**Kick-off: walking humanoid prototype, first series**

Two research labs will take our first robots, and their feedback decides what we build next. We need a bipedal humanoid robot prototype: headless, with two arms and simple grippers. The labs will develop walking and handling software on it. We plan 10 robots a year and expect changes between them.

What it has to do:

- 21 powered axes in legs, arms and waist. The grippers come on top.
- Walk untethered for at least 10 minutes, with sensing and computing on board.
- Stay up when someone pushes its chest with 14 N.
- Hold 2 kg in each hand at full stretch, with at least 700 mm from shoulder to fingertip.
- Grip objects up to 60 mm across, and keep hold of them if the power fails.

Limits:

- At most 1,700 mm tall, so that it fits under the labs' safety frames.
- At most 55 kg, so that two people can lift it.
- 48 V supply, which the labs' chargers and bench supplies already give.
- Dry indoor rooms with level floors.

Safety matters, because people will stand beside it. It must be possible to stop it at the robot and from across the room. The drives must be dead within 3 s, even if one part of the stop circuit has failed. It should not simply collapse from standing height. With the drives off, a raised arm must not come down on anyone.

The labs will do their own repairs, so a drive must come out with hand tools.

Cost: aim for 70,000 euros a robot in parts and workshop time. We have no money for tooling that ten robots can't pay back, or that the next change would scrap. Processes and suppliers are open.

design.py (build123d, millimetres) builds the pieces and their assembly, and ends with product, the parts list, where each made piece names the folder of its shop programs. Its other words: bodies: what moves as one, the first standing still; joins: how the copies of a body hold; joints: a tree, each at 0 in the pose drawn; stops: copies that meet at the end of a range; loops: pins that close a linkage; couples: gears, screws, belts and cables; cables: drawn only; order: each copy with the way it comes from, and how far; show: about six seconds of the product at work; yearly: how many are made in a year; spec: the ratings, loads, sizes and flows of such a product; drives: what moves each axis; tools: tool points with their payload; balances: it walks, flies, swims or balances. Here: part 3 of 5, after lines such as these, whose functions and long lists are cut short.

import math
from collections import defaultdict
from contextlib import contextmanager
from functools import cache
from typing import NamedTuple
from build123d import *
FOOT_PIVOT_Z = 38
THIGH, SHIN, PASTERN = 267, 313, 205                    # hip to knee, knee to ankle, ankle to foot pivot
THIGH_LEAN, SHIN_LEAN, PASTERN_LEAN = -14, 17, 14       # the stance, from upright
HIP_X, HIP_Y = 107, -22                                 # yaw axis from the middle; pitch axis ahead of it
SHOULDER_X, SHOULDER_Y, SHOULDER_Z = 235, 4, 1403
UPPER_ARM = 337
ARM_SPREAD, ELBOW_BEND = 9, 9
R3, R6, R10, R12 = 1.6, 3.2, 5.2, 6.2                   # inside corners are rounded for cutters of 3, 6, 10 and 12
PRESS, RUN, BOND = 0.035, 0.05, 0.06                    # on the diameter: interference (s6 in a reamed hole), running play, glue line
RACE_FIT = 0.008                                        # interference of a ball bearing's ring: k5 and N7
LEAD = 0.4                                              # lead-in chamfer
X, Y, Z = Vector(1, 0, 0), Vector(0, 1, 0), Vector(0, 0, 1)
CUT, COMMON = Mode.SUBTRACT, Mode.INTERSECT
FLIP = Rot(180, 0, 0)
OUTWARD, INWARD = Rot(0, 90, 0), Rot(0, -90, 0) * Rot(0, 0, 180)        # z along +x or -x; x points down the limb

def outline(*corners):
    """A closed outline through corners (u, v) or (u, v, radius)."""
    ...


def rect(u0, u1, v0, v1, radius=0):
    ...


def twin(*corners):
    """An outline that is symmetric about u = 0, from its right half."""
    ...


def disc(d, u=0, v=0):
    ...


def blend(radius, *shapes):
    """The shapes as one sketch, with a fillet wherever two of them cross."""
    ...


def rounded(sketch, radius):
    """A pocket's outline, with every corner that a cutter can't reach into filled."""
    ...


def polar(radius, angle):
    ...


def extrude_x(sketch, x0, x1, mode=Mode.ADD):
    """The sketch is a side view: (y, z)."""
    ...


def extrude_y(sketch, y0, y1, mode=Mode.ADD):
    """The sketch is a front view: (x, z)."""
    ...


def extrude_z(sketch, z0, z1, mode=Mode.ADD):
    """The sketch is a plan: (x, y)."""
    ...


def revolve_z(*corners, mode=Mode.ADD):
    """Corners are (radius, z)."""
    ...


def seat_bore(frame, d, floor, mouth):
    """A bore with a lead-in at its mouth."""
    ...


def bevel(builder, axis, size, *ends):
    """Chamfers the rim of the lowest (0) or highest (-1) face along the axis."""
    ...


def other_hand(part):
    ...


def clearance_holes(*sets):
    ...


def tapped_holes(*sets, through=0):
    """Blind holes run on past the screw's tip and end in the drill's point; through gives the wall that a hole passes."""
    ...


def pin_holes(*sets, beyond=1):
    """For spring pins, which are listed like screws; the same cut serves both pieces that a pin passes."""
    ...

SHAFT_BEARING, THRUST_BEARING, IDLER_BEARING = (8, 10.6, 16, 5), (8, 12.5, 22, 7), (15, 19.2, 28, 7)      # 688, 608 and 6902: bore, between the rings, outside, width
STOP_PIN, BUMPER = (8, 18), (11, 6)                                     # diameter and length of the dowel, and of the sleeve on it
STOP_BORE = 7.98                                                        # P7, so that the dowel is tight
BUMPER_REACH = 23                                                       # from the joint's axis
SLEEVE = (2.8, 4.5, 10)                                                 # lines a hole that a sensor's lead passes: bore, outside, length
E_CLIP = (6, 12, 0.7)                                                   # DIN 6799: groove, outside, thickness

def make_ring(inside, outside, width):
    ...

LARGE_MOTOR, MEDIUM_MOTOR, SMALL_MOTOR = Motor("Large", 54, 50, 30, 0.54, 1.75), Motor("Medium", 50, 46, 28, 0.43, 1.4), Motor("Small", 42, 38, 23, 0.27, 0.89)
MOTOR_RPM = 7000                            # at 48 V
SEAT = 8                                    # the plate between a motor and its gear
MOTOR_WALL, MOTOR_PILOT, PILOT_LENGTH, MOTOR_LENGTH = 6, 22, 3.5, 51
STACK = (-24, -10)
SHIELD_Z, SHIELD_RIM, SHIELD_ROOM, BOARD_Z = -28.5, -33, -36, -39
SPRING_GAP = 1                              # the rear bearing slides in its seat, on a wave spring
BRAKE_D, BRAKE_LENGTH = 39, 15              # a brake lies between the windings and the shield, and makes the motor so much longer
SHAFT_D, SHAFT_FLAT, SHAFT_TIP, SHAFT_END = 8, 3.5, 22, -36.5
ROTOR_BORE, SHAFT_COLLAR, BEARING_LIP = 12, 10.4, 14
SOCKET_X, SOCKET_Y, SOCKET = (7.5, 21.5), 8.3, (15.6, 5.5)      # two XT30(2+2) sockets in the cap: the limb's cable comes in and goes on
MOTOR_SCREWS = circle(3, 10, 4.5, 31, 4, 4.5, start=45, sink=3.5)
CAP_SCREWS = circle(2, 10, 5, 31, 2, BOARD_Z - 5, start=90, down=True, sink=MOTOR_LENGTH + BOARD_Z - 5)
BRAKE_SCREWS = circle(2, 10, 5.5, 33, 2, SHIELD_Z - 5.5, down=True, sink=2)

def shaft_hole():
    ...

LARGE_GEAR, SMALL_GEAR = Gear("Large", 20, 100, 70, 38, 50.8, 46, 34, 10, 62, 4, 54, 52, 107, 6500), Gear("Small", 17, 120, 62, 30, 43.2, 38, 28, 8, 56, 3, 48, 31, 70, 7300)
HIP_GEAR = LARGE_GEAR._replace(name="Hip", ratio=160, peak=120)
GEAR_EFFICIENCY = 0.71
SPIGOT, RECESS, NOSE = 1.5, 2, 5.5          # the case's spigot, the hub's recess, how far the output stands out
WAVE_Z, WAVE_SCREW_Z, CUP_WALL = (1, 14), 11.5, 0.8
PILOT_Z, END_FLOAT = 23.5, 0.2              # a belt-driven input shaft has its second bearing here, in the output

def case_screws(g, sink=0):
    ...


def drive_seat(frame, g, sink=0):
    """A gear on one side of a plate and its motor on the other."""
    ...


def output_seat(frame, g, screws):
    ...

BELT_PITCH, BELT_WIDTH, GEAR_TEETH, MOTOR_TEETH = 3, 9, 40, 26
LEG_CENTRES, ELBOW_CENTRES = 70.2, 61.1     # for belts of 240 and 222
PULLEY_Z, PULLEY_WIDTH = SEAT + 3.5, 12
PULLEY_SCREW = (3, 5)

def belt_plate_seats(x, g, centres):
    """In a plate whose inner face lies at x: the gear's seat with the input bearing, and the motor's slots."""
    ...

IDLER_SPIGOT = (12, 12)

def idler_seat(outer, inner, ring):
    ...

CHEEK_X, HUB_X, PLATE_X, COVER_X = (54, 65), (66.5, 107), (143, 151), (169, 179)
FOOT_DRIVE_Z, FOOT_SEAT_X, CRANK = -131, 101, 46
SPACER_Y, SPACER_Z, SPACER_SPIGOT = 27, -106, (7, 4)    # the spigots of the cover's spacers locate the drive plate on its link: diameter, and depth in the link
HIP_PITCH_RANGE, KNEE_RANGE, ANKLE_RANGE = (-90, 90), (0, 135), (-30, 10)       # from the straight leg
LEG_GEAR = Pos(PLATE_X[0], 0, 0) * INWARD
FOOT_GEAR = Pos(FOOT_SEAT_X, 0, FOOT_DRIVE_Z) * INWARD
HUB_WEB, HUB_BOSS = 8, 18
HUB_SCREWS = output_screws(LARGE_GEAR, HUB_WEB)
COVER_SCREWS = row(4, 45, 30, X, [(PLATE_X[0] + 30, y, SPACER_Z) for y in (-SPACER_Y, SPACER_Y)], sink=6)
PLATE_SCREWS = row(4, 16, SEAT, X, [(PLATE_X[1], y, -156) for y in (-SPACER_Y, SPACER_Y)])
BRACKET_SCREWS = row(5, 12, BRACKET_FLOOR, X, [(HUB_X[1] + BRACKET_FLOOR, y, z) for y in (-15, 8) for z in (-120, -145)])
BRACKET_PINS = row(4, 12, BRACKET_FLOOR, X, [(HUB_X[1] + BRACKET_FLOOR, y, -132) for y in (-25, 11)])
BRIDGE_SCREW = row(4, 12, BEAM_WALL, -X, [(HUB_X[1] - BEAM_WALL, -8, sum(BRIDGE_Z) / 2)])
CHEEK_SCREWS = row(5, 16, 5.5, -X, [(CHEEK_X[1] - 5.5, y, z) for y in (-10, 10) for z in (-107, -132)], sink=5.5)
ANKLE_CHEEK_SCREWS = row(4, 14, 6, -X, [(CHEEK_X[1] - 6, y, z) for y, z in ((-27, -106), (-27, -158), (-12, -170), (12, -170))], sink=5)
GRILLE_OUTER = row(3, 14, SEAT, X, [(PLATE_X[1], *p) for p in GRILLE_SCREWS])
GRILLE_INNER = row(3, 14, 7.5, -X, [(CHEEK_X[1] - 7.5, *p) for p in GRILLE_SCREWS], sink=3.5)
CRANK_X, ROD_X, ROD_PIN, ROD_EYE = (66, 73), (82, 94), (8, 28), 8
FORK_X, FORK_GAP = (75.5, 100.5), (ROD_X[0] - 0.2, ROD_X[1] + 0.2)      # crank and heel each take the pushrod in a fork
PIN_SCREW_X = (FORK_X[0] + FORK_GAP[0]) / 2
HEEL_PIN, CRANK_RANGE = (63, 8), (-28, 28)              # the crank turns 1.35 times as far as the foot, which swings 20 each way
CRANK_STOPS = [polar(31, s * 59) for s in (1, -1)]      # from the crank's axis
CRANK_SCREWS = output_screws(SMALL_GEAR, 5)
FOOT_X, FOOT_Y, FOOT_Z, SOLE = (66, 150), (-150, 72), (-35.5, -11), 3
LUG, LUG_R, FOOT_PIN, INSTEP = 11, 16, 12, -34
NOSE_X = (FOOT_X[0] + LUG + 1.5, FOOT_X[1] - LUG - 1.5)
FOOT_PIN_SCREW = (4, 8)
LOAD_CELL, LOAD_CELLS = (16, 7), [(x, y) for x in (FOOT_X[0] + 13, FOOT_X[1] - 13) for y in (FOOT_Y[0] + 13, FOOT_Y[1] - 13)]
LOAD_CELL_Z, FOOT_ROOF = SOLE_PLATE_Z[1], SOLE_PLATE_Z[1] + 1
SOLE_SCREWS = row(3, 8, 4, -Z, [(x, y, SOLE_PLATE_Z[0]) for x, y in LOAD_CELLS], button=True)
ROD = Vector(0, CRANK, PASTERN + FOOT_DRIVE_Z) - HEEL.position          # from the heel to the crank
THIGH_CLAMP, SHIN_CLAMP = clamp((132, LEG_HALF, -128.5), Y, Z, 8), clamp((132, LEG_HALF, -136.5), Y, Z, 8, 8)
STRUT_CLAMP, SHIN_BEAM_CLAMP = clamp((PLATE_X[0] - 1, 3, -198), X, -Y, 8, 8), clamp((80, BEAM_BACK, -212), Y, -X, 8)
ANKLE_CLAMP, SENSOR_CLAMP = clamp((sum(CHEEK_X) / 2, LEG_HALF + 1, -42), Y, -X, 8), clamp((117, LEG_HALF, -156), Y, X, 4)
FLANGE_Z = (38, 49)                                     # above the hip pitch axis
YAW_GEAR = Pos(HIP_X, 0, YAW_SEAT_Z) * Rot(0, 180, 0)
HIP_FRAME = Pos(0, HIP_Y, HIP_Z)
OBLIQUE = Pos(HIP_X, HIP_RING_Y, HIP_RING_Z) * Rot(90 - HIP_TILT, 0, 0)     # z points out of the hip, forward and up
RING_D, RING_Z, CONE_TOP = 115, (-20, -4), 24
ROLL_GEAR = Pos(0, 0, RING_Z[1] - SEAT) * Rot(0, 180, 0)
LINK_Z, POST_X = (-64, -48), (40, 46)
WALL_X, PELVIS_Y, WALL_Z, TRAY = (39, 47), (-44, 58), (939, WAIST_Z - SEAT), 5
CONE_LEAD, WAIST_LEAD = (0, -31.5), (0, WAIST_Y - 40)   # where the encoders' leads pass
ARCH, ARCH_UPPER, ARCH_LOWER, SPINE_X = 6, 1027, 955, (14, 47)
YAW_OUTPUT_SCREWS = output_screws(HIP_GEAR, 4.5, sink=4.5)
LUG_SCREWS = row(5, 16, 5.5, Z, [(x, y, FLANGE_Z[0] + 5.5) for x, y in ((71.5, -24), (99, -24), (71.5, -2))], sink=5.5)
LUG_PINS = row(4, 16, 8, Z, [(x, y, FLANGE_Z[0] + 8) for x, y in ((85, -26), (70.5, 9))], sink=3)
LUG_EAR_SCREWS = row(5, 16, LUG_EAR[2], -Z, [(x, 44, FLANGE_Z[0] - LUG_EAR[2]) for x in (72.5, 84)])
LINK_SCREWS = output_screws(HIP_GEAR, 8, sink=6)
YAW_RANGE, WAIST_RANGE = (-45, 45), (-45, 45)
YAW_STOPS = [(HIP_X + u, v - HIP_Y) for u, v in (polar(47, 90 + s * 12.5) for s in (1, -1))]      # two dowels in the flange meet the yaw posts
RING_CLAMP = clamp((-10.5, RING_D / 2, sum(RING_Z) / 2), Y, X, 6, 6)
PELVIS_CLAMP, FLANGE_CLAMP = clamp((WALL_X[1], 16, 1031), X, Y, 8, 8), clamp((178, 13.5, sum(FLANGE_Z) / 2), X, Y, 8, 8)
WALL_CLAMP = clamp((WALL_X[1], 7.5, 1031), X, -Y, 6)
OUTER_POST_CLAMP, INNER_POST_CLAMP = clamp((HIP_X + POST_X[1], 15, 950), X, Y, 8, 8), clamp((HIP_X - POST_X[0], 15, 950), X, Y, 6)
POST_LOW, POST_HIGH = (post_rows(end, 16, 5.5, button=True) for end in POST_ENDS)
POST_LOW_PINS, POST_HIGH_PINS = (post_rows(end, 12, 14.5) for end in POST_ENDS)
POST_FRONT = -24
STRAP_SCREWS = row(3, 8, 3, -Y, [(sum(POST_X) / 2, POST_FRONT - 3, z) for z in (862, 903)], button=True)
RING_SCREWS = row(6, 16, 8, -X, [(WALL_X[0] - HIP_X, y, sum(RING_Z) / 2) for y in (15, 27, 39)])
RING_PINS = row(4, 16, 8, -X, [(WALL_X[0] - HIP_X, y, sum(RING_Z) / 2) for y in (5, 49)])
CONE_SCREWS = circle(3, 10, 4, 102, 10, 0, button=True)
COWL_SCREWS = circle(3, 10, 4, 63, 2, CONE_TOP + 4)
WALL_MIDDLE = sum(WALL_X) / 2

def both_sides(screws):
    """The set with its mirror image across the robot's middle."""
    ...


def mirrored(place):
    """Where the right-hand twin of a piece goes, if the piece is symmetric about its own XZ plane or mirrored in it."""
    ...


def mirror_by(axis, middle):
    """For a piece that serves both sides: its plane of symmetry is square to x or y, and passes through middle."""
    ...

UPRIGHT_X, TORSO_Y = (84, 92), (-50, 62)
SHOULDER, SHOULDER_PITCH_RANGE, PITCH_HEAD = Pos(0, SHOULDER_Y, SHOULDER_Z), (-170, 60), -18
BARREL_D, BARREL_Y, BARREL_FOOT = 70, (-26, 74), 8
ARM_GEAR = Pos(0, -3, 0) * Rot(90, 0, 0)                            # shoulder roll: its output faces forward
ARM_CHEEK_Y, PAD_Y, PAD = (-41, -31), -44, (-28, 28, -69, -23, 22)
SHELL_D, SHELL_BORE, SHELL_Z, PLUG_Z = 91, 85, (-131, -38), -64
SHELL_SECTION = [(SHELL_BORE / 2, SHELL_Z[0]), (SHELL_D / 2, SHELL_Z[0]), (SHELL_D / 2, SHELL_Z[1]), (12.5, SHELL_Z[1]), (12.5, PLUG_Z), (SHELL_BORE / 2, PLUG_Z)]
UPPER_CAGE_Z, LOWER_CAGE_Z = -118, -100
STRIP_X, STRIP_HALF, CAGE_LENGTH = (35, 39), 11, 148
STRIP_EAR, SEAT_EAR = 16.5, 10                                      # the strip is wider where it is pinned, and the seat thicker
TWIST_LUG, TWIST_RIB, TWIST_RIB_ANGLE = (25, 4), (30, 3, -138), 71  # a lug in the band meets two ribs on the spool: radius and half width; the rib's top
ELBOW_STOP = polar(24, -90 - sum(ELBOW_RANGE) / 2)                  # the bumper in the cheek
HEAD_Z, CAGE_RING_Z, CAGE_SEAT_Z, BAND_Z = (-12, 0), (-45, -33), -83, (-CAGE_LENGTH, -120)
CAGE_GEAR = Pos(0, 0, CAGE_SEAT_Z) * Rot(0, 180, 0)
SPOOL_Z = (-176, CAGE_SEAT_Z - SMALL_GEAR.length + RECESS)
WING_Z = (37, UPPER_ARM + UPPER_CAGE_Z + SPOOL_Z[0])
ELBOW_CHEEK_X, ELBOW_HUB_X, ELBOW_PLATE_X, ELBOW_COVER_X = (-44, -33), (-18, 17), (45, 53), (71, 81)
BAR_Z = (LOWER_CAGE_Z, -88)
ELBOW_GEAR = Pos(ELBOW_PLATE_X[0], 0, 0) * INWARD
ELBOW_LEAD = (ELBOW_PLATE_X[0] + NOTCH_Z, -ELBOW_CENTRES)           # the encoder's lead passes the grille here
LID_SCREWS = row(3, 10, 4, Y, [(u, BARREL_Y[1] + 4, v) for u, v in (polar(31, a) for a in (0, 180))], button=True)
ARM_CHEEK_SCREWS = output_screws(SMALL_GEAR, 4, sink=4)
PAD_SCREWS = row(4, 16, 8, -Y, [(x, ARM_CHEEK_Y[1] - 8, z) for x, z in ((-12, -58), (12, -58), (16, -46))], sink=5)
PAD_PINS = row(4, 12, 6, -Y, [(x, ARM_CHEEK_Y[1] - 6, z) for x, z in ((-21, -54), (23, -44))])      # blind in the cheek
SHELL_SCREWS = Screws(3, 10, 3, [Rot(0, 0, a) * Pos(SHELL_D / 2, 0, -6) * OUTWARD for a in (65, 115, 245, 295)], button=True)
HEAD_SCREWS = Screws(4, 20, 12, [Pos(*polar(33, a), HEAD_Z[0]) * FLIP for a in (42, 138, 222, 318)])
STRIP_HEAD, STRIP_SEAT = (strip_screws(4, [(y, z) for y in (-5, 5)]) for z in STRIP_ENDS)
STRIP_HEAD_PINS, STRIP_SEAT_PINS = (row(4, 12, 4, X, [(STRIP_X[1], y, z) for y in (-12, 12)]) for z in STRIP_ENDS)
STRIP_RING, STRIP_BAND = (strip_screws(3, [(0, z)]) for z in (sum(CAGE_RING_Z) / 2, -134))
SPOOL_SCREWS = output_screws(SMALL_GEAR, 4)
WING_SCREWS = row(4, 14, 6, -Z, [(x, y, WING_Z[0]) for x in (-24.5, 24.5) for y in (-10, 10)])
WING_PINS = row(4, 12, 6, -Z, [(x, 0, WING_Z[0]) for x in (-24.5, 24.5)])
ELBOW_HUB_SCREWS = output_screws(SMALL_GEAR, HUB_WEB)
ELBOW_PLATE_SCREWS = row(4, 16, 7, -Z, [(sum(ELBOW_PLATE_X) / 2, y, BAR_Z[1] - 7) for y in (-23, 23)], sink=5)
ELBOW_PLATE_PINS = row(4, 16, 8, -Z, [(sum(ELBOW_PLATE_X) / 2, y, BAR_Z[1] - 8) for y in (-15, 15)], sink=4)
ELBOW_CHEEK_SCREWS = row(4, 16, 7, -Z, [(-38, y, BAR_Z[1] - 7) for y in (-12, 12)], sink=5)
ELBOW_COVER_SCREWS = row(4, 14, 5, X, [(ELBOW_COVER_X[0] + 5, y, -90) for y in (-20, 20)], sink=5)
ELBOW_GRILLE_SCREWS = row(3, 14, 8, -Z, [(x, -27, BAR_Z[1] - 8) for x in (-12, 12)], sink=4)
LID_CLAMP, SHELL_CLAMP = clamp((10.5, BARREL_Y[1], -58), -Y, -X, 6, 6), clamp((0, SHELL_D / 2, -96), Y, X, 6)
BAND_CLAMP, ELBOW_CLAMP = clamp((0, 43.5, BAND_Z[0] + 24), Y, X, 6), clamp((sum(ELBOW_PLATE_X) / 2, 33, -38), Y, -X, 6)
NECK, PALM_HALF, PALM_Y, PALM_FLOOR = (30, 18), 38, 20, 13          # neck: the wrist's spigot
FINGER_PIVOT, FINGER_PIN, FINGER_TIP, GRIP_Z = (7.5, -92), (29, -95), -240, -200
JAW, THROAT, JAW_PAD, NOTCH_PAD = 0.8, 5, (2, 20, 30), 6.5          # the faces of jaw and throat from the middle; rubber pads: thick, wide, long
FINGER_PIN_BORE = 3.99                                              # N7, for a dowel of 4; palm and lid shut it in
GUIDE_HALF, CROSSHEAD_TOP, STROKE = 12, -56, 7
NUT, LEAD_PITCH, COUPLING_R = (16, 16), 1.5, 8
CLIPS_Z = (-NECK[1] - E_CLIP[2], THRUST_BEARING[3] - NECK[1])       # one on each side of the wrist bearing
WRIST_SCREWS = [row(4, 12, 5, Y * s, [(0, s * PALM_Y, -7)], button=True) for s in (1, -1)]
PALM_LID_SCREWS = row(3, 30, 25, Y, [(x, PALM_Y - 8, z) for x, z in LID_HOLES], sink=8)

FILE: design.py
def make_barrel_lid():
    # at the back of the shoulder, with a tongue for the cable clamp
    y = BARREL_Y[1]
    with BuildPart() as piece:
        extrude_y(blend(R10, disc(BARREL_D), rect(-16, 16, LID_CLAMP.place.position.Z - 5, 0, 4)), y, y + LID_SCREWS.grip)
        extrude_y(disc(36), y, y + LID_SCREWS.grip, CUT)
        clearance_holes(LID_SCREWS)
        tapped_holes(both_sides(LID_CLAMP.screw), through=LID_SCREWS.grip)
    return piece.part


def make_left_arm_cheek():
    front, back = ARM_CHEEK_Y
    with BuildPart() as piece:
        extrude_y(blend(R6, disc(BARREL_D), rect(*PAD)), front, back)
        extrude_y(disc(54) - disc(18), front, front + 2, CUT)
        extrude_y(rect(*PAD), PAD_Y, back)
        extrude_y(disc(9), front, front + 3, CUT)
        for angle in (10, 50, 90, 130, 170):
            extrude_y(disc(3.4, *polar(31, angle)), front, back, CUT)
        output_seat(ARM_GEAR, SMALL_GEAR, ARM_CHEEK_SCREWS)
        clearance_holes(PAD_SCREWS)
        pin_holes(PAD_PINS)
    return piece.part


def make_right_arm_cheek():
    return other_hand(make_left_arm_cheek())


def make_left_arm_shell():
    top, r = SHELL_Z[1], SHELL_D / 2
    with BuildPart() as piece:
        revolve_z(*SHELL_SECTION)
        extrude_z(rounded(disc(SHELL_BORE) & rect(-r, r, ARM_CHEEK_Y[1] + 10, r), R12), PLUG_Z, top, CUT)
        extrude_y(outline((-6, top), (-50, top), (-50, -63)), -r, r, CUT)       # clears the shoulder flange
        extrude_y(rect(PAD[0] - 0.2, PAD[1] + 0.2, PAD[2] - 0.2, PAD[3], PAD[4]), -r, ARM_CHEEK_Y[1], CUT)
        for x, z0, z1 in ((22, -120, -102), (-14, -116, -106)):
            extrude_y(rect(x - 2, x + 2, z0, z1, 2), -r, -30, CUT)
        for z0, z1 in ((-113, -88), (-80, -69)):
            extrude_x(rect(-3.5, 3.5, z0, z1, 3.5), 30, r, CUT)
        tapped_holes(SHELL_CLAMP.screw, through=r - SHELL_BORE / 2 + 0.1)
        tapped_holes(PAD_SCREWS, through=10)
        pin_holes(PAD_PINS)
        clearance_holes(SHELL_SCREWS.at(Pos(0, 0, UPPER_CAGE_Z)))
    return piece.part


def make_right_arm_shell():
    return other_hand(make_left_arm_shell())


def strip_notches(z0, z1):
    for s in (1, -1):
        extrude_z(outline((s * STRIP_X[0], -STRIP_HALF - 3.5, R6), (s * 50, -STRIP_HALF - 3.5), (s * 50, STRIP_HALF + 3.5), (s * STRIP_X[0], STRIP_HALF + 3.5, R6)), z0, z1, CUT)


def opposite(screws):
    return screws._replace(places=screws.places + [Rot(0, 0, 180) * p for p in screws.places])


def cage_bore(d):
    """Round, with a pad behind each strip."""
    return rounded(disc(d) & rect(-29, 29, -d, d), R10)


def make_cage_strip():
    low, high = CAGE_SEAT_Z, CAGE_SEAT_Z + SEAT_EAR
    with BuildPart() as piece:
        extrude_x(twin((STRIP_HALF, -CAGE_LENGTH, 2), (STRIP_HALF, low - 6, 4), (STRIP_EAR, low, 2), (STRIP_EAR, high, 2), (STRIP_HALF, high + 6, 4),
                       (STRIP_HALF, HEAD_Z[0] - 6, 4), (STRIP_EAR, HEAD_Z[0], 2), (STRIP_EAR, 0, 2)), *STRIP_X)
        for z0, z1 in ((-32, -17), (-67, -46), (-106, -89), (-127, -111)):
            extrude_x(rect(-3.5, 3.5, z0, z1, 3.5), *STRIP_X, CUT)
        clearance_holes(STRIP_HEAD, STRIP_RING, STRIP_SEAT, STRIP_BAND)
        pin_holes(STRIP_HEAD_PINS, STRIP_SEAT_PINS)
    return piece.part


def make_cage_head():
    with BuildPart() as piece:
        extrude_z(disc(SHELL_BORE - RUN) & rect(-STRIP_X[0], STRIP_X[0], -50, 50), *HEAD_Z)
        extrude_z(rounded(disc(58) & rect(-25, 25, -50, 50), R10) + rect(-12, 12, -37, 37, R10), *HEAD_Z, CUT)
        clearance_holes(HEAD_SCREWS)
        tapped_holes(opposite(STRIP_HEAD), through=STRIP_X[0] - 25)
        pin_holes(opposite(STRIP_HEAD_PINS), beyond=3)
        tapped_holes(SHELL_SCREWS)
    return piece.part


def make_cage_ring():
    with BuildPart() as piece:
        extrude_z(disc(82) - cage_bore(75), *CAGE_RING_Z)
        strip_notches(*CAGE_RING_Z)
        tapped_holes(opposite(STRIP_RING), through=6)
    return piece.part


def make_cage_seat():
    with BuildPart() as piece:
        extrude_z(blend(R6, disc(64), rect(-STRIP_X[0], STRIP_X[0], -STRIP_EAR, STRIP_EAR)), -SEAT_EAR, 0)
        extrude_z(rect(-27.5, 27.5, -40, 40), -SEAT_EAR, -SEAT, CUT)
        drive_seat(Pos(), SMALL_GEAR)
        tapped_holes(opposite(STRIP_SEAT).at(CAGE_GEAR.inverse()))
        pin_holes(opposite(STRIP_SEAT_PINS).at(CAGE_GEAR.inverse()), beyond=0.2)
    return piece.part


def make_cage_band():
    low, top = BAND_Z
    with BuildPart() as piece:
        extrude_z(disc(87) - disc(82), top, top + 32)
        extrude_y(outline((-28, top - 1), (-28, top + 12, 2), (22, top + 32, 3), (28, top + 26, 3), (28, top + 16, 2), (-4, top + 5.4, 2.6), (-4, top, 2.6), (0, top), (0, top - 1)), -50, 50, COMMON)
        pads = [outline((s * 31, -15), (s * 46, -30), (s * 46, 30), (s * 31, 15)) for s in (1, -1)] + [rect(-20, 20, s * 39, s * 50) for s in (1, -1)]
        extrude_z(disc(87), low, top)
        extrude_z(rounded(disc(81.6) - pads - rect(-50, -TWIST_LUG[0], -TWIST_LUG[1], TWIST_LUG[1]), R6), low, top, CUT)
        strip_notches(low, top)
        for x in (-16, -2, 12):
            extrude_y(rect(x - 2.6, x + 2.6, low + 7, low + 20, 2.6), -50, 50, CUT)
        tapped_holes(STRIP_BAND, through=4)
        tapped_holes(STRIP_BAND.at(Rot(0, 0, 180)))
        tapped_holes(opposite(BAND_CLAMP.screw), through=4.5)
    return piece.part


def spool_section(radius):
    """radius: what the lathe leaves where the ribs stand."""
    (low, top), recess, rib = SPOOL_Z, (SMALL_GEAR.output + RUN) / 2, [(22, TWIST_RIB[2]), (radius, TWIST_RIB[2])] if radius > 22 else []
    return [(5, top - RECESS), (recess, top - RECESS), (recess, top), (22, top), *rib, (radius, low + 8), (31, low + 8), (31, low), (18.5, low), (18.5, top - 6), (5, top - 6)]


def make_twist_spool():
    (radius, half, top), low = TWIST_RIB, SPOOL_Z[0]
    here = Pos(0, 0, low - WING_Z[1])
    with BuildPart() as piece:
        revolve_z(*spool_section(22))
        ribs = [Rot(0, 0, s * TWIST_RIB_ANGLE) * rect(20, 40, -half, half) for s in (1, -1)]
        extrude_z((blend(R12, disc(44), *ribs) & disc(2 * radius)) - disc(40), low + 8, top)
        clearance_holes(SPOOL_SCREWS.at(CAGE_GEAR))
        tapped_holes(WING_SCREWS.at(here), through=8)
        pin_holes(WING_PINS.at(here), beyond=2)
    return piece.part


def make_elbow_lug():
    with BuildPart() as piece:
        side = twin((26, -26, 26), (26, 16, 12), (16, WING_Z[0]), (16, WING_Z[1]))
        extrude_x(side, *ELBOW_HUB_X)
        for s in (1, -1):                   # the cheek's bumper meets these posts
            extrude_x(side & rect(s * 15, s * 30, BUMPER[0] / 2 + 0.6, 24), -29.5, ELBOW_HUB_X[0])
        extrude_x(rect(-16, 16, *WING_Z), -29.5, 29.5)
        extrude_x(disc(46) - disc(HUB_BOSS), -30, ELBOW_HUB_X[1] - RECESS - HUB_WEB, CUT)
        output_seat(ELBOW_GEAR, SMALL_GEAR, ELBOW_HUB_SCREWS)
        extrude_x(disc(IDLER_SPIGOT[0]), *ELBOW_HUB_X, CUT)
        extrude_z(rect(-15, 13, -12.5, 12.5, R12), 26, WING_Z[1], CUT)
        for window in ((-14, -6.5, -11, -2), (-3.5, 4, -11, -2), (-14, 4, 1, 8.5)):
            extrude_y(rect(*window, R6), -26, -18, CUT)
        clearance_holes(WING_SCREWS)
        pin_holes(WING_PINS)
    return piece.part

def make_elbow_plate():
    with BuildPart() as piece:
        extrude_x(twin((29, BAR_Z[1]), (33, -46, 30), (33, 28, 30), (20, 66, 16)), *ELBOW_PLATE_X)
        belt_plate_seats(ELBOW_PLATE_X[0], SMALL_GEAR, ELBOW_CENTRES)
        extrude_x(rect(-13, 13, 38, 57, R10), *ELBOW_PLATE_X, CUT)
        for s in (1, -1):
            extrude_x(rect(s * 17, s * 27, -72, -44, R6), *ELBOW_PLATE_X, CUT)
        tapped_holes(ELBOW_PLATE_SCREWS, ELBOW_CLAMP.screw, ELBOW_CLAMP.screw.at(mirror_by(X, sum(ELBOW_PLATE_X) / 2)))
        pin_holes(ELBOW_PLATE_PINS)
    return piece.part


def make_elbow_cheek():
    with BuildPart() as piece:
        extrude_x(blend(8, disc(46), twin((19, BAR_Z[1]), (19, 0))), *ELBOW_CHEEK_X)
        for s in (1, -1):
            extrude_x(disc(STOP_BORE, s * ELBOW_STOP[0], ELBOW_STOP[1]), *ELBOW_CHEEK_X, CUT)
        idler_seat(*ELBOW_CHEEK_X, 36)
        extrude_x(rect(-12, 12, -72, -30, R10), *ELBOW_CHEEK_X, CUT)
        tapped_holes(ELBOW_CHEEK_SCREWS)
    return piece.part


def make_elbow_cover():
    inner, outer = ELBOW_COVER_X
    with BuildPart() as piece:
        extrude_x(twin((29, BAR_Z[0], 6), (29, 28, 26)), inner, outer)
        bevel(piece, Axis.X, 2, -1)
        extrude_x(disc(40), outer - 2, outer, CUT)
        extrude_x(disc(22), outer - 5, outer, CUT)
        extrude_x(disc(11), inner, outer, CUT)
        extrude_x(rect(-15, 15, -80, -32, R10), outer - 2, outer, CUT)
        extrude_x(twin((26, -80, R10), (26, 25, 23)) - disc(26), inner, inner + 6.5, CUT)
        clearance_holes(ELBOW_COVER_SCREWS)
    return piece.part


def make_left_elbow_bar():
    with BuildPart() as piece:
        extrude_z(blend(R10, disc(86), rect(ELBOW_CHEEK_X[0], ELBOW_COVER_X[0], -29, 29, 3)), *BAR_Z)
        extrude_z(rect(ELBOW_PLATE_X[1] + 0.5, ELBOW_COVER_X[0], -29, 29, 3), BAR_Z[1], -79)
        extrude_z(rect(-20, 20, -18, 36, 10), *BAR_Z, CUT)
        extrude_z(rect(56.5, 68, -14, 14, R10), BAR_Z[0], -79, CUT)
        extrude_z(rect(-34, 8, -50, -32, R12), BAR_Z[0], BAR_Z[0] + 7, CUT)        # the notch in its front
        clearance_holes(ELBOW_PLATE_SCREWS, ELBOW_CHEEK_SCREWS, ELBOW_GRILLE_SCREWS)
        pin_holes(ELBOW_PLATE_PINS)
        tapped_holes(HEAD_SCREWS.at(Pos(0, 0, LOWER_CAGE_Z)), through=12)
        tapped_holes(ELBOW_COVER_SCREWS)
    return piece.part


def make_right_elbow_bar():
    return other_hand(make_left_elbow_bar())


def make_left_elbow_grille():
    with BuildPart() as piece:
        extrude_y(outline((-31, BAR_Z[1]), (43, BAR_Z[1]), (43, -58, 3), (-31, -54, 3)), -31, -23)
        extrude_y(disc(SLEEVE[1], *ELBOW_LEAD), -31, -23, CUT)
        for x0, x1, z0, z1 in ((-27, -17, -83, -61), (-7, 7, -83, -66), (17, 27, -83, -64), (31, 39, -83, -64), (-15, -8.5, -72, -62)):
            extrude_y(rect(x0, x1, z0, z1, R6), -31, -23, CUT)
        tapped_holes(ELBOW_GRILLE_SCREWS)
    return piece.part


def make_right_elbow_grille():
    return other_hand(make_left_elbow_grille())


def make_wrist_tube():
    """In the cage's frame: from the seat down to the spigot that the palm is screwed on."""
    top, low, spigot, seat = CAGE_SEAT_Z, -CAGE_LENGTH, (NECK[0] - RUN) / 2, (THRUST_BEARING[2] - RACE_FIT) / 2
    end = low - NECK[1]
    with BuildPart() as piece:
        revolve_z((19, top + SPIGOT), (SMALL_GEAR.spigot / 2, top + SPIGOT), (SMALL_GEAR.spigot / 2, top), (31, top), (31, top - 7), (22, top - 7), (22, low), (spigot, low), (spigot, end + LEAD), (spigot - LEAD, end),
                  (seat + LEAD, end), (seat, end + LEAD), (seat, end + THRUST_BEARING[3]), (BEARING_LIP / 2, end + THRUST_BEARING[3]), (BEARING_LIP / 2, low + 4), (19, low + 4))
        tapped_holes(case_screws(SMALL_GEAR).at(CAGE_GEAR), through=7)
        tapped_holes(*(s.at(Pos(0, 0, low)) for s in WRIST_SCREWS), through=9)
    return piece.part


def palm_front(top):
    return outline((-24, -117, 2), (24, -117, 2), (PALM_HALF, -102, 3), (PALM_HALF, -72), (33, -18 if top else -23, 2), *([(22.5, -18, R10), (22.5, 0), (-22.5, 0)] if top else [(-22.5, -23)]),
                   (-22.5, -54, R10), (-PALM_HALF, -54, 2), (-PALM_HALF, -102, 3))


def make_left_palm():
    with BuildPart() as piece:
        extrude_y(palm_front(True), -PALM_Y, PALM_Y)
        extrude_y(rect(-50, 50, -120, -22.5), -PALM_Y, -PALM_FLOOR, CUT)
        extrude_y(twin((GUIDE_HALF, CROSSHEAD_TOP + STROKE, R6), (GUIDE_HALF, -68), (35, -68, R6), (35, -101), (45, -101), (45, -125)), -PALM_Y, PALM_FLOOR, CUT)
        extrude_y(rect(-13, 21, -45, -25, R10), -PALM_Y, PALM_Y - 3, CUT)
        extrude_y(rect(-24, 24, -85, -48, R10), PALM_FLOOR + 2.5, PALM_Y, CUT)
        extrude_y(rect(15, 30, -57, -35, R10), -PALM_Y, PALM_FLOOR, CUT)
        extrude_y(rect(-22, 22, -113, -99, R10), PALM_FLOOR + 2.5, PALM_Y, CUT)
        extrude_x(rect(-7, 9, -64, -28, R6), 33, PALM_HALF, CUT)
        seat_bore(Pos(), NECK[0], -NECK[1] - 0.1, 0)                           # its floor shuts in the wrist bearing
        extrude_z(disc(16), -NECK[1] - 1.5, 0, CUT)
        extrude_z(disc(11), CROSSHEAD_TOP, 0, CUT)
        for s in (1, -1):
            extrude_y(disc(5, s * FINGER_PIVOT[0], FINGER_PIVOT[1]), 0, PALM_Y, CUT)
        clearance_holes(*WRIST_SCREWS, PALM_LID_SCREWS)
    return piece.part


def make_right_palm():
    return other_hand(make_left_palm())


def make_left_palm_lid():
    with BuildPart() as piece:
        extrude_y(palm_front(False), -PALM_Y, -PALM_FLOOR)
        extrude_y(rect(-21, 32, -79, -23, 1), -PALM_Y - 3, -PALM_Y)
        extrude_y(outline((-29, -58, R3), (-22, -58, R3), (-22, -80), (30, -80, R3), (30, -87, R3), (-29, -87, R3)), -PALM_Y, -PALM_Y + 4, CUT)
        extrude_y(disc(4.5, 0, -108), -PALM_Y, -PALM_FLOOR, CUT)
        for s in (1, -1):
            extrude_y(disc(5, s * FINGER_PIVOT[0], FINGER_PIVOT[1]), -PALM_Y, -PALM_FLOOR, CUT)
        tapped_holes(PALM_LID_SCREWS, through=10)
    return piece.part


def make_right_palm_lid():
    return other_hand(make_left_palm_lid())


def make_finger():
    (px, pz), (qx, qz), half, (thick, wide, _) = FINGER_PIVOT, FINGER_PIN, PALM_FLOOR - 0.1, JAW_PAD
    slant = math.degrees(math.atan2(qz - pz, qx - px))
    with BuildPart() as piece:
        extrude_y(outline((JAW, FINGER_TIP), (12, FINGER_TIP, 2), (24, -203, 6), (22, -104, R6), (qx + 5, -101, 5), (qx + 5, -88, 5), (16, -82, 6), (1.5, -82, 8), (1.5, -116), (THROAT, -120, R6),
                          (THROAT, -185, R6), (JAW, -187)), -half, half)
        extrude_y(disc(12, 0, GRIP_Z), -half, half, CUT)
        extrude_x(rect(-wide / 2 - 0.2, wide / 2 + 0.2, FINGER_TIP + 3, -178, R6), 0, thick, CUT)      # the pads lie in this groove
        extrude_x(rect(-4.5, 4.5, -106, -70, 4.4), 0, 40, CUT)                 # the fork that takes the crosshead
        for z0, z1, floor in ((-192, -112, 8), (-235, -208, 4)):
            extrude_x(rect(-8, 8, z0, z1, R6), floor, 30, CUT)
        for y0, y1 in ((-half, 3 - half), (half - 3, half)):
            extrude_y(rect(10, 14, -172, -124, 2), y0, y1, CUT)
        extrude_y(disc(5 + RUN, px, pz), -half, half, CUT)
        extrude_y(Pos(qx, qz) * Rot(0, 0, slant) * rect(-2.6, 2.6, -2.05, 2.05, 2.05), -half, half, CUT)
    return piece.part


def make_pad(length):
    thick, wide, _ = JAW_PAD
    with BuildPart() as piece:
        extrude_x(rect(-wide / 2, wide / 2, 0, length, 3), 0, thick)
    return piece.part


def make_crosshead():
    # inside the palm
    (qx, qz), half = FINGER_PIN, GUIDE_HALF - RUN
    with BuildPart() as piece:
        extrude_y(rect(-half, half, -78, CROSSHEAD_TOP, R6 + 0.3), RUN - PALM_FLOOR, PALM_FLOOR - RUN)
        extrude_y(twin((19, FINGER_PIVOT[1] + 3.5, R3), (22, qz - 5, 3), (qx + 5, qz - 5, 4), (qx + 5, -84, 4), (half, -77, R3), (half, -72)), -4, 4)
        seat_bore(Pos(), NUT[0] + BOND, CROSSHEAD_TOP - NUT[1], CROSSHEAD_TOP)
        extrude_z(disc(9), CROSSHEAD_TOP - 20, CROSSHEAD_TOP, CUT)
        for s in (1, -1):
            extrude_y(disc(FINGER_PIN_BORE, s * qx, qz), -4, 4, CUT)
    return piece.part


def make_lead_screw():
    """In its motor's frame, with the coupling that it is sold with, which slides on the shaft's flat. Two clips pass its thrust to the wrist bearing."""
    palm = SEAT + CAGE_LENGTH + CAGE_SEAT_Z
    with BuildPart() as piece:
        revolve_z((0, PULLEY_Z), (COUPLING_R, PULLEY_Z), (COUPLING_R, SHAFT_TIP + 4), (SHAFT_D / 2, SHAFT_TIP + 4), (SHAFT_D / 2, palm + 68), (0, palm + 68))
        extrude_z(shaft_hole(), SEAT, SHAFT_TIP + 0.5, CUT)
        for z in CLIPS_Z:
            extrude_z(disc(E_CLIP[1]) - disc(E_CLIP[0]), palm - z - E_CLIP[2] - 0.02, palm - z + 0.02, CUT)
    return piece.part


def make_lead_nut():
    return make_ring(SHAFT_D + 0.1, NUT[0], NUT[1])


# ---------------------------------------------------------------- what goes where, on which body, and in which order
SHARED_PIECES = {"Pelvis wall": mirror_by(X, WALL_MIDDLE), "Yaw post": mirror_by(X, (POST_X[1] - POST_X[0]) / 2), "Hip arch": mirror_by(Y, PELVIS_Y[0] - ARCH / 2),
               "Yaw strap": mirror_by(Y, POST_FRONT - 1.5), "Upright": mirror_by(X, sum(UPRIGHT_X) / 2), "Crank": FLIP, "Shoulder barrel": FLIP,
               **dict.fromkeys(("Sole", "Sole plate"), mirror_by(Y, sum(FOOT_Y) / 2)), **dict.fromkeys(("Hip cone", "Hip cowl", "Hip link", "Barrel lid"), mirror_by(X, 0))}


class Assembly:
    """Collects copies in the order in which they are fitted. While side is -1, places and directions are mirrored."""

    def __init__(self):
        self.side, self.steps, self.places, self.bodies, self.motors, self.sockets = 1, [], defaultdict(list), {"pelvis": []}, {}, {}
        self.joins, self.joints, self.couples, self.drives, self.loops, self.stops, self.tools, self.cables = ([] for _ in range(8))

    def sided(self, name):
        return name if name in ("pelvis", "torso") or name.startswith("waist") else f"{'left' if self.side > 0 else 'right'} {name}"

    def vector(self, v):
        v = Vector(v)
        return [round(c, 5) for c in (self.side * v.X, v.Y, v.Z)]

    def axis(self, v):
        return self.vector(Vector(v) * self.side)

    def copy(self, piece, place, body):
        if self.side < 0:
            piece, place = piece.replace("Left ", "Right "), mirrored(place * SHARED_PIECES.get(piece, Pos()))
        self.places[piece].append(place)
        name = f"{piece}-{len(self.places[piece])}"
        self.bodies.setdefault(self.sided(body), []).append(name)
        return name

    def step(self, names, way, travel):
        self.steps.append({"put": names, "from": self.vector(way), "travel": travel} if way is not None else {"put": names})

    def put(self, piece, place, body, way=None, travel=60, **joins):
        name = self.copy(piece, place, body)
        self.step([name], way, travel)
        self.joins += [[name, other, how] for how, other in joins.items()]
        return name

    def screw(self, screws, frame, body):
        piece = f"{'Button screw' if screws.button else 'Screw'} M{screws.d}x{screws.length}"
        ways = defaultdict(list)
        for place in screws.places:
            ways[tuple(round(c, 5) for c in along(frame * place))].append(self.copy(piece, frame * place, body))
        for way, names in ways.items():
            self.step(names, way, screws.length + screws.sink + 2)

    def pin(self, pins, frame, body, *holders):
        """Spring pins, driven into the copies that they key together."""
        names = [self.copy(f"Spring pin {pins.d}x{pins.length}", frame * place, body) for place in pins.places]
        self.step(names, along(frame * pins.places[0]), pins.length + 2)
        self.joins += [[name, holder, "press"] for name in names for holder in holders]

    def clamp(self, saddle, frame, body):
        self.put(f"Cable clamp {sum(saddle.cables)}x{max(saddle.cables)}", frame * saddle.place, body, along(frame * saddle.place), 12)
        self.screw(saddle.screw, frame, body)

    def bumper(self, place, body, holder):
        """A dowel that is pressed through the holder from the place, and a sleeve on its far end."""
        pin = self.put(f"Dowel {STOP_PIN[0]}x{STOP_PIN[1]}", place, body, along(place), 20, press=holder)
        self.put("Bumper", place * Pos(0, 0, STOP_PIN[1] - BUMPER[1]), body, along(place), 10, glue=pin)

    def last(self, piece):
        piece = piece.replace("Left ", "Right ") if self.side < 0 else piece
        return f"{piece}-{len(self.places[piece])}"

    def bearing(self, size, place, inner_body, outer_body, way):
        rings = [self.copy(f"Bearing {size} {ring} ring", place, body) for ring, body in (("inner", inner_body), ("outer", outer_body))]
        self.step(rings, way, 60)
        return rings

    @contextmanager
    def group(self, name, way=None, travel=80):
        outer, self.steps = self.steps, []
        yield
        outer.append({"group": self.sided(name), "steps": self.steps})
        self.steps = outer
        self.step(["@" + self.sided(name)], way, travel)

    def hinge(self, name, on, moves, frame, span=None, **more):
        self.joints.append({"name": self.sided(name), "type": "hinge", "on": self.sided(on), "moves": self.sided(moves), "at": self.vector(frame.position), "axis": self.axis(along(frame)),
                            **({"range": list(span)} if span else {}), **more})

    def cable(self, d, finish, *stops):
        """Each stop: body, frame, point and, if it matters, direction."""
        self.cables.append({"d": d, "finish": finish, "through": [[self.sided(body), self.vector((frame * Pos(*point)).position), *(self.vector(along(frame, way)) for way in ways)] for body, frame, point, *ways in stops]})


def along(frame, way=Z):
    return (frame * Pos(Vector(way))).position - frame.position


robot = Assembly()


def fit_motor(name, m, frame, body, brake=False, turn=0):
    """Builds a motor aside and brings it to its plate; its sockets lie so many degrees round from x. Gives its stator and rotor."""
    spin, up, kind = f"{name} rotor", along(frame), "brake" if brake else "motor"
    rear = frame * Pos(0, 0, -BRAKE_LENGTH * brake) * Rot(0, 0, turn)
    robot.motors[name] = body, rear
    with robot.group(f"{name} motor", -up):
        housing = robot.put(f"{m.name} {kind} housing", frame, body)
        front = robot.bearing(688, frame * Pos(0, 0, -MOTOR_WALL), spin, body, -up)
        stator = robot.put(f"{m.name} stator", frame, body, -up, glue=housing)
        with robot.group(f"{name} shaft", -up):
            shaft = robot.put(f"{kind.capitalize()} shaft", frame, spin, press=front[0])
            rotor = robot.put(f"{m.name} rotor", frame * Pos(0, 0, STACK[0]), spin, -up, glue=shaft)
            robot.put("Encoder magnet", rear * Pos(0, 0, SHAFT_END), spin, -up, glue=shaft)
        if brake:
            robot.step([robot.copy("Brake disc", frame, spin), robot.copy("Brake coil", frame, body)], -up, 40)
        back = robot.bearing(688, rear * Pos(0, 0, SHIELD_Z - SHAFT_BEARING[3]), spin, body, -up)
        robot.put("Wave spring", rear * Pos(0, 0, SHIELD_Z - SHAFT_BEARING[3] - SPRING_GAP), body, -up, 20)
        shield = robot.put(f"{m.name} end shield", rear, body, -up, press=housing)
        robot.joins += [[front[1], housing, "press"], [back[0], shaft, "press"]]
        if brake:
            robot.screw(BRAKE_SCREWS, rear, body)
        robot.put("Heat pad", rear, body, -up, 20, glue=shield)
        robot.put("Driver board", rear * Pos(0, 0, BOARD_Z) * FLIP, body, -up)
        with robot.group(f"{name} cap", -up):
            cap = robot.put(f"{m.name} motor cap", rear, body)
            for s in (1, -1):
                robot.sockets[robot.sided(name), s] = robot.put("Driver socket", rear * Pos(0, s * SOCKET_Y, 0), body, along(rear, X), 20, glue=cap)
        robot.screw(CAP_SCREWS, rear, body)
    robot.screw(MOTOR_SCREWS, frame, body)
    robot.hinge(spin, body, spin, frame)
    return stator, rotor


def set_screw(place, body):
    """It bears on the flat of the shaft whose axis is z of the place."""
    robot.put("Set screw M3x5", place * Pos(SHAFT_FLAT + PULLEY_SCREW[1], 0, 0) * OUTWARD, body, along(place, X), 20)


def fit_wave_generator(g, frame, body):
    wave = robot.put(f"{g.name} wave generator", frame, body, along(frame), 40)
    set_screw(frame * Pos(0, 0, WAVE_SCREW_Z), body)
    return wave


def fit_gear(name, g, frame, case_body, output_body, head, hub_frame=None, way=None, input_body=None):
    """head: the angle of the read head; input_body: a belt-driven shaft, which gets its second bearing here. Gives the output."""
    up = along(frame)
    with robot.group(f"{name} gear", way if way is not None else up):
        case, output = robot.copy(f"{g.name} gear case", frame, case_body), robot.copy(f"{g.name} gear output", frame if hub_frame is None else hub_frame, output_body)
        robot.step([case, output], None, 0)
        if input_body:
            robot.joins.append([robot.bearing(686, frame * Pos(0, 0, PILOT_Z), input_body, output_body, -up)[1], output, "press"])
        robot.put("Small encoder ring" if g == SMALL_GEAR else "Large encoder ring", frame * Pos(0, 0, g.length - NOSE + 0.4), output_body, up, glue=output)
        robot.put("Encoder head", frame * Rot(0, 0, head) * Pos(g.output / 2 + 2.5, 0, g.length - NOSE), case_body, up, glue=case)
    return output


def rate(name, m, g, motor, belt=1.0, brake=False):
    ratio = g.ratio * belt * GEAR_EFFICIENCY
    robot.drives.append({"joint": robot.sided(name), "by": list(motor), "rated": min(int(m.rated * ratio), g.rated), "peak": min(int(m.peak * ratio), g.peak),
                         "speed": int(6 * min(MOTOR_RPM / belt, g.rpm) / g.ratio), "brake": brake})


def couple_gear(name, follower, g, frame, gear, axis, case_moves):
    """The wave generator turns against the output, as the case sees it."""
    sense = round(along(frame).dot(along(axis)))
    robot.couples.append({"follows": robot.sided(follower), "drive": robot.sided(name), "ratio": g.ratio * sense * (1 if case_moves else -1), "between": list(gear), "unit": True})


def inline_drive(name, m, g, frame, body, output_body, axis, clock, head=180, brake=False, hub_frame=None):
    """Motor and gear on the two sides of a seat that is there already. The sockets face the angle clock; the read head lies head further round."""
    motor = fit_motor(name, m, frame * Pos(0, 0, -SEAT) * Rot(0, 0, clock), body, brake)
    wave = fit_wave_generator(g, frame * Rot(0, 0, clock), f"{name} rotor")
    output = fit_gear(name, g, frame, body, output_body, clock + head, hub_frame)
    finish_drive(name, m, g, frame, body, motor, (wave, output), axis, brake)


def finish_drive(name, m, g, frame, body, motor, gear, axis, brake=False):
    robot.screw(case_screws(g), frame, body)
    couple_gear(name, f"{name} rotor", g, frame, gear, axis, False)
    rate(name, m, g, motor, brake=brake)


def belt_drive(name, m, g, link, hub_frame, plate, x, centres, body, parent, turn=0):
    """The drive plate of a link with gear, motor and belt; the gear's output belongs to the link above."""
    frame, spin, out = link * Pos(x, 0, 0) * INWARD, f"{name} input", along(link, X)
    seat = robot.put(plate, link, body)
    rings = robot.bearing(688, frame * Pos(0, 0, -SPIGOT - SHAFT_BEARING[3]), spin, body, -out)
    robot.put("Input shaft", frame, spin, -out, press=rings[0])
    gear = fit_wave_generator(g, frame, spin), fit_gear(name, g, frame, body, parent, 90, hub_frame * Pos(x, 0, 0) * INWARD, input_body=spin)
    robot.screw(case_screws(g), frame, body)
    motor = fit_motor(name, m, link * Pos(x, 0, -centres) * OUTWARD * Rot(0, 0, 90), body, turn=turn)
    pulleys = []
    for teeth, z, clock, carrier in ((GEAR_TEETH, 0, 0, spin), (MOTOR_TEETH, -centres, 90, f"{name} rotor")):
        place = link * Pos(x, 0, z) * OUTWARD * Pos(0, 0, PULLEY_Z) * Rot(0, 0, clock)
        with robot.group(f"{name} pulley {teeth}", out, 30):
            pulleys.append(robot.put(f"Pulley {teeth}T", place, carrier))
            set_screw(place * Pos(0, 0, PULLEY_WIDTH / 2), carrier)
    belt = robot.copy("Leg belt" if centres == LEG_CENTRES else "Elbow belt", link * Pos(x, 0, 0) * OUTWARD * Pos(0, 0, PULLEY_Z + 1.5), body)
    robot.steps.append({"put": [belt], "in_place": "wound"})     # an endless belt, laid over the flanges with the motor slid up
    robot.joins.append([rings[1], seat, "press"])
    axis = link * OUTWARD
    robot.hinge(spin, body, spin, axis)
    couple_gear(name, spin, g, axis, gear, axis, True)
    robot.couples.append({"follows": robot.sided(f"{name} rotor"), "drive": robot.sided(spin), "between": pulleys[::-1], "belt": belt})
    rate(name, m, g, motor, GEAR_TEETH / MOTOR_TEETH)


def fit_cheek(name, piece, link, span, pin, body, parent, stops):
    inward = along(link, -X)
    with robot.group(f"{name} cheek", inward, 30):
        cheek = robot.put(piece, link, body)
        rings = robot.bearing(6902, link * Pos(span[1], 0, 0) * INWARD, parent, body, -inward)
        for y, z in stops:
            robot.bumper(link * Pos(span[0], y, z) * OUTWARD, body, cheek)
    robot.joins += [[rings[0], pin, "press"], [rings[1], cheek, "press"]]


def from_stance(span, angle):
    return [end - angle for end in span]


HERE = Pos()
THIGH_FRAME = HIP_FRAME * Rot(THIGH_LEAN, 0, 0)
SHIN_FRAME = THIGH_FRAME * Pos(0, 0, -THIGH) * Rot(SHIN_LEAN - THIGH_LEAN, 0, 0)
PASTERN_FRAME = SHIN_FRAME * Pos(0, 0, -SHIN) * Rot(PASTERN_LEAN - SHIN_LEAN, 0, 0)
FOOT_FRAME = PASTERN_FRAME * Pos(0, 0, -PASTERN) * Rot(-PASTERN_LEAN, 0, 0)
CRANK_FRAME = PASTERN_FRAME * Pos(0, 0, FOOT_DRIVE_Z)
ROD_FRAME = CRANK_FRAME * Pos(0, CRANK, 0) * Rot(-math.degrees(math.atan2(ROD.Y, ROD.Z)), 0, 0)
ROLL_FRAME = SHOULDER * Pos(SHOULDER_X, 0, 0)
ARM_FRAME = ROLL_FRAME * Rot(0, -ARM_SPREAD, 0)
ELBOW_FRAME = ARM_FRAME * Pos(0, 0, -UPPER_ARM)
FOREARM_FRAME = ELBOW_FRAME * Rot(-ELBOW_BEND, 0, 0)
UPPER_CAGE, LOWER_CAGE = ARM_FRAME * Pos(0, 0, UPPER_CAGE_Z), FOREARM_FRAME * Pos(0, 0, LOWER_CAGE_Z)
HAND_FRAME = LOWER_CAGE * Pos(0, 0, -CAGE_LENGTH)


def leg_joint(name, link, hub_frame, body, parent, hub_copy, cheek, cheek_screws, span, build_link, turn=-45, stops=()):
    """One belt-driven joint, with the link that hangs from it. The motor's plugs point down and back, clear of the link above. Gives what build_link gives."""
    out = along(link, X)
    pin = robot.put("Idler pin", link * Pos(HUB_X[0], 0, 0) * INWARD, parent, -out, press=hub_copy)
    with robot.group(f"{name} drive", out, 100):
        belt_drive(name, LARGE_MOTOR, LARGE_GEAR, link, hub_frame, "Drive plate", PLATE_X[0], LEG_CENTRES, body, parent, turn)
        robot.put("Left grille", link, body, -out, 90)
        robot.screw(GRILLE_OUTER, link, body)
    robot.screw(HUB_SCREWS, hub_frame * LEG_GEAR, parent)
    with robot.group(body, -out, 120):
        below = build_link()
    robot.step([robot.copy("Cover spacer", link * Pos(PLATE_X[1], y, SPACER_Z) * OUTWARD, body) for y in (-SPACER_Y, SPACER_Y)], out, 30)
    robot.screw(PLATE_SCREWS, link, body)
    robot.put("Belt cover", link, body, out, 40)
    robot.screw(COVER_SCREWS, link, body)
    fit_cheek(name, cheek, link, CHEEK_X, pin, body, parent, [(0, -BUMPER_REACH), *stops])
    robot.screw(cheek_screws, link, body)
    robot.screw(GRILLE_INNER, link, body)
    robot.hinge(name, parent, body, link * OUTWARD, span)
    return below


def beam_and_bracket(link, body, beam, bracket, *more_screws):
    name = robot.put(beam, link, body)
    robot.pin(BRACKET_PINS, link, body, name, robot.put(bracket, link, body, along(link, X)))
    for screws in (BRACKET_SCREWS, *more_screws):
        robot.screw(screws, link, body)
    return name


def lower_link():
    link = robot.put("Left lower link", PASTERN_FRAME, "lower link")
    for x, turn, way in ((NOSE_X[0], INWARD, -X), (NOSE_X[1], OUTWARD, X)):
        robot.put("Foot bush", FOOT_FRAME * Pos(x, 0, 0) * turn, "lower link", way, 30, press=link)
    inline_drive("foot crank", MEDIUM_MOTOR, SMALL_GEAR, PASTERN_FRAME * FOOT_GEAR, "lower link", "crank", CRANK_FRAME * OUTWARD, -90, -60)
    robot.put("Crank", CRANK_FRAME, "crank", -X)
    robot.screw(CRANK_SCREWS, PASTERN_FRAME * FOOT_GEAR, "crank")


def fit_foot():
    with robot.group("foot", -Z):
        foot = robot.put("Left foot", FOOT_FRAME, "foot")
        cells = [robot.copy("Load cell", FOOT_FRAME * Pos(x, y, LOAD_CELL_Z), "foot") for x, y in LOAD_CELLS]
        robot.step(cells, -Z, 20)
        robot.joins += [[cell, foot, "glue"] for cell in cells]
        robot.put("Grommet", FOOT_FRAME * Pos(*LOAD_CELLS[-1], FOOT_Z[1] - 3), "foot", Z, 20, glue=foot)
        plate = robot.put("Sole plate", FOOT_FRAME, "foot", -Z)
        robot.screw(SOLE_SCREWS, FOOT_FRAME, "foot")
        robot.put("Sole", FOOT_FRAME * Pos(0, 0, -FOOT_PIVOT_Z), "foot", -Z, glue=plate)
    robot.put("Dowel 12x80", FOOT_FRAME * Pos(FOOT_X[0] + 2, 0, 0) * OUTWARD, "foot", X, 90)
    robot.put("Set screw M4x8", FOOT_FRAME * Pos(FOOT_X[1] - 6.5, 0, FOOT_PIN / 2 + FOOT_PIN_SCREW[1]), "foot", Z, 12)
    heel = FOOT_FRAME * Pos(0, *HEEL_PIN)
    with robot.group("pushrod", along(ROD_FRAME, Y), 40):
        rod = robot.put("Pushrod", ROD_FRAME, "pushrod")
        for frame in (ROD_FRAME, heel):
            robot.put("Rod bush", frame * Pos(ROD_X[0], 0, 0) * OUTWARD, "pushrod", X, 15, press=rod)
    for frame, body in ((CRANK_FRAME * Pos(0, CRANK, 0), "crank"), (heel, "foot")):
        place = frame * Pos(FORK_X[1], 0, 0) * OUTWARD * Rot(0, 0, 90)
        robot.put("Rod pin", place, body, X, 30)
        set_screw(place * Pos(0, 0, PIN_SCREW_X - FORK_X[1]), body)
    rod_x = Pos(sum(ROD_X) / 2, 0, 0) * OUTWARD
    robot.hinge("foot crank", "lower link", "crank", CRANK_FRAME * rod_x, CRANK_RANGE)
    robot.hinge("pushrod", "crank", "pushrod", ROD_FRAME * rod_x)
    robot.hinge("foot pivot", "lower link", "foot", FOOT_FRAME * Pos(sum(FOOT_X) / 2, 0, 0) * OUTWARD)
    robot.loops.append({"between": [robot.sided("pushrod"), robot.sided("foot")], "at": robot.vector((heel * rod_x).position), "axis": [1, 0, 0]})

def fit_leg():
    forward = along(OBLIQUE)
    robot.put("Left hip ring", OBLIQUE, "pelvis")
    robot.clamp(RING_CLAMP, OBLIQUE, "pelvis")
    inline_drive("hip roll", LARGE_MOTOR, HIP_GEAR, OBLIQUE * ROLL_GEAR, "pelvis", "hip", OBLIQUE, 90)
    cone = robot.put("Hip cone", OBLIQUE, "pelvis", forward)
    robot.put("Lead sleeve", OBLIQUE * Pos(*CONE_LEAD, CONE_TOP + 1 - SLEEVE[2]), "pelvis", forward, 12, glue=cone)
    robot.screw(CONE_SCREWS, OBLIQUE, "pelvis")
    robot.put("Hip cowl", OBLIQUE, "pelvis", forward)
    robot.screw(COWL_SCREWS, OBLIQUE, "pelvis")
    robot.put("Hip link", OBLIQUE, "hip", -forward)
    robot.screw(LINK_SCREWS, OBLIQUE * ROLL_GEAR, "hip")
    robot.hinge("hip roll", "pelvis", "hip", OBLIQUE * FLIP, (-40, 20))
    with robot.group("leg", -Z, 60):
        lug = robot.put("Left hip lug", HIP_FRAME, "hip bracket")
        with robot.group("hip flange", Z):
            flange = robot.put("Left hip flange", HIP_FRAME, "hip bracket")
            for place in YAW_STOPS:
                robot.put("Dowel 8x24", HIP_FRAME * Pos(*place, FLANGE_Z[0]), "hip bracket", Z, 30, press=flange)
            robot.clamp(FLANGE_CLAMP, HIP_FRAME, "hip bracket")
            output = fit_gear("hip yaw", HIP_GEAR, YAW_GEAR, "hip", "hip bracket", -90, way=Z)
            robot.screw(YAW_OUTPUT_SCREWS, YAW_GEAR, "hip bracket")
        robot.pin(LUG_PINS, HIP_FRAME, "hip bracket", flange, lug)
        for screws in (LUG_SCREWS, LUG_EAR_SCREWS):
            robot.screw(screws, HIP_FRAME, "hip bracket")
        with robot.group("yaw seat", Z):
            robot.put("Yaw seat", YAW_GEAR, "hip")
            motor = fit_motor("hip yaw", SMALL_MOTOR, YAW_GEAR * Pos(0, 0, -SEAT) * Rot(0, 0, 90), "hip")
            wave = fit_wave_generator(HIP_GEAR, YAW_GEAR * Rot(0, 0, 90), "hip yaw rotor")
        finish_drive("hip yaw", SMALL_MOTOR, HIP_GEAR, YAW_GEAR, "hip", motor, (wave, output), YAW_GEAR)
        robot.hinge("hip yaw", "hip", "hip bracket", YAW_GEAR, YAW_RANGE)
        thigh = leg_joint("hip pitch", THIGH_FRAME, HIP_FRAME, "thigh", "hip bracket", lug, "Leg cheek", CHEEK_SCREWS, from_stance(HIP_PITCH_RANGE, THIGH_LEAN),
                          lambda: beam_and_bracket(THIGH_FRAME, "thigh", "Left thigh beam", "Left thigh gusset", BRIDGE_SCREW))
        shin = leg_joint("knee", SHIN_FRAME, THIGH_FRAME * Pos(0, 0, -THIGH), "shin", "thigh", thigh, "Leg cheek", CHEEK_SCREWS, from_stance(KNEE_RANGE, SHIN_LEAN - THIGH_LEAN),
                         lambda: beam_and_bracket(SHIN_FRAME, "shin", "Left shin beam", "Left shin bracket"))
        leg_joint("ankle", PASTERN_FRAME, SHIN_FRAME * Pos(0, 0, -SHIN), "lower link", "shin", shin, "Left ankle cheek", ANKLE_CHEEK_SCREWS, from_stance(ANKLE_RANGE, PASTERN_LEAN - SHIN_LEAN),
                  lower_link, 0, [(y, FOOT_DRIVE_Z + z) for y, z in CRANK_STOPS])
        fit_foot()
        for link, body, saddles in ((THIGH_FRAME, "thigh", (THIGH_CLAMP, STRUT_CLAMP)), (SHIN_FRAME, "shin", (SHIN_CLAMP, SHIN_BEAM_CLAMP, SENSOR_CLAMP)), (PASTERN_FRAME, "lower link", (ANKLE_CLAMP, SENSOR_CLAMP))):
            for saddle in saddles:
                robot.clamp(saddle, link, body)
        posts = []
        for x, way, pins, screws, saddle in zip((POST_X[0], -POST_X[1]), (X, -X), POST_LOW_PINS, POST_LOW, (OUTER_POST_CLAMP, INNER_POST_CLAMP)):
            with robot.group(f"yaw post {len(posts) + 1}", way, 30):
                posts.append(robot.put("Yaw post", Pos(HIP_X + x, 0, 0), "hip"))
                robot.clamp(saddle, HERE, "hip")
            robot.pin(pins, HERE, "hip", posts[-1], robot.last("Yaw seat"))
            robot.screw(screws, HERE, "hip")
        for place in (Pos(HIP_X, 0, 0), Pos(HIP_X, 0, 0) * mirror_by(X, 0) * Pos(0, 3 - 2 * POST_FRONT, 0)):
            robot.put("Yaw strap", place, "hip", -Y, 30)
        robot.screw(both_sides(STRAP_SCREWS), Pos(HIP_X, 0, 0), "hip")
    for post, pins, screws in zip(posts, POST_HIGH_PINS, POST_HIGH):
        robot.pin(pins, HERE, "hip", post, robot.last("Hip link"))
        robot.screw(screws, HERE, "hip")
    with robot.group("wall", -X):
        wall = robot.put("Pelvis wall", HERE, "pelvis")
        for saddle in (PELVIS_CLAMP, WALL_CLAMP) if robot.side < 0 else (PELVIS_CLAMP,):
            robot.clamp(saddle, HERE, "pelvis")
    robot.pin(RING_PINS, OBLIQUE, "pelvis", wall, robot.last("Left hip ring"))
    robot.screw(RING_SCREWS, OBLIQUE, "pelvis")


def close_cage(cage, body):
    robot.put("Cage band", cage, body, along(cage, -Z), 70)
    for turn in (cage, cage * Rot(0, 0, 180)):
        strip = robot.put("Cage strip", turn, body, along(turn, X), 20)
        for pins, holder in ((STRIP_HEAD_PINS, "Cage head"), (STRIP_SEAT_PINS, "Cage seat")):
            robot.pin(pins, turn, body, strip, robot.last(holder))
        for screws in (STRIP_HEAD, STRIP_RING, STRIP_SEAT, STRIP_BAND):
            robot.screw(screws, turn, body)


def fit_finger(frame, body):
    """Gives the pad at its tip."""
    thick, _, long = JAW_PAD
    with robot.group(body, along(frame, -Z), 40):
        finger = robot.put("Finger", frame, body)
        places = (("Jaw pad", 0, FINGER_TIP + 3.2), ("Notch pad", 0, GRIP_Z + 6.1), ("Jaw pad", THROAT - thick, -182.5), ("Jaw pad", THROAT - thick, long - 182))
        pads = [robot.put(piece, frame * Pos(x, 0, z), body, along(frame, -X), 10, glue=finger) for piece, x, z in places]
    return pads[0]
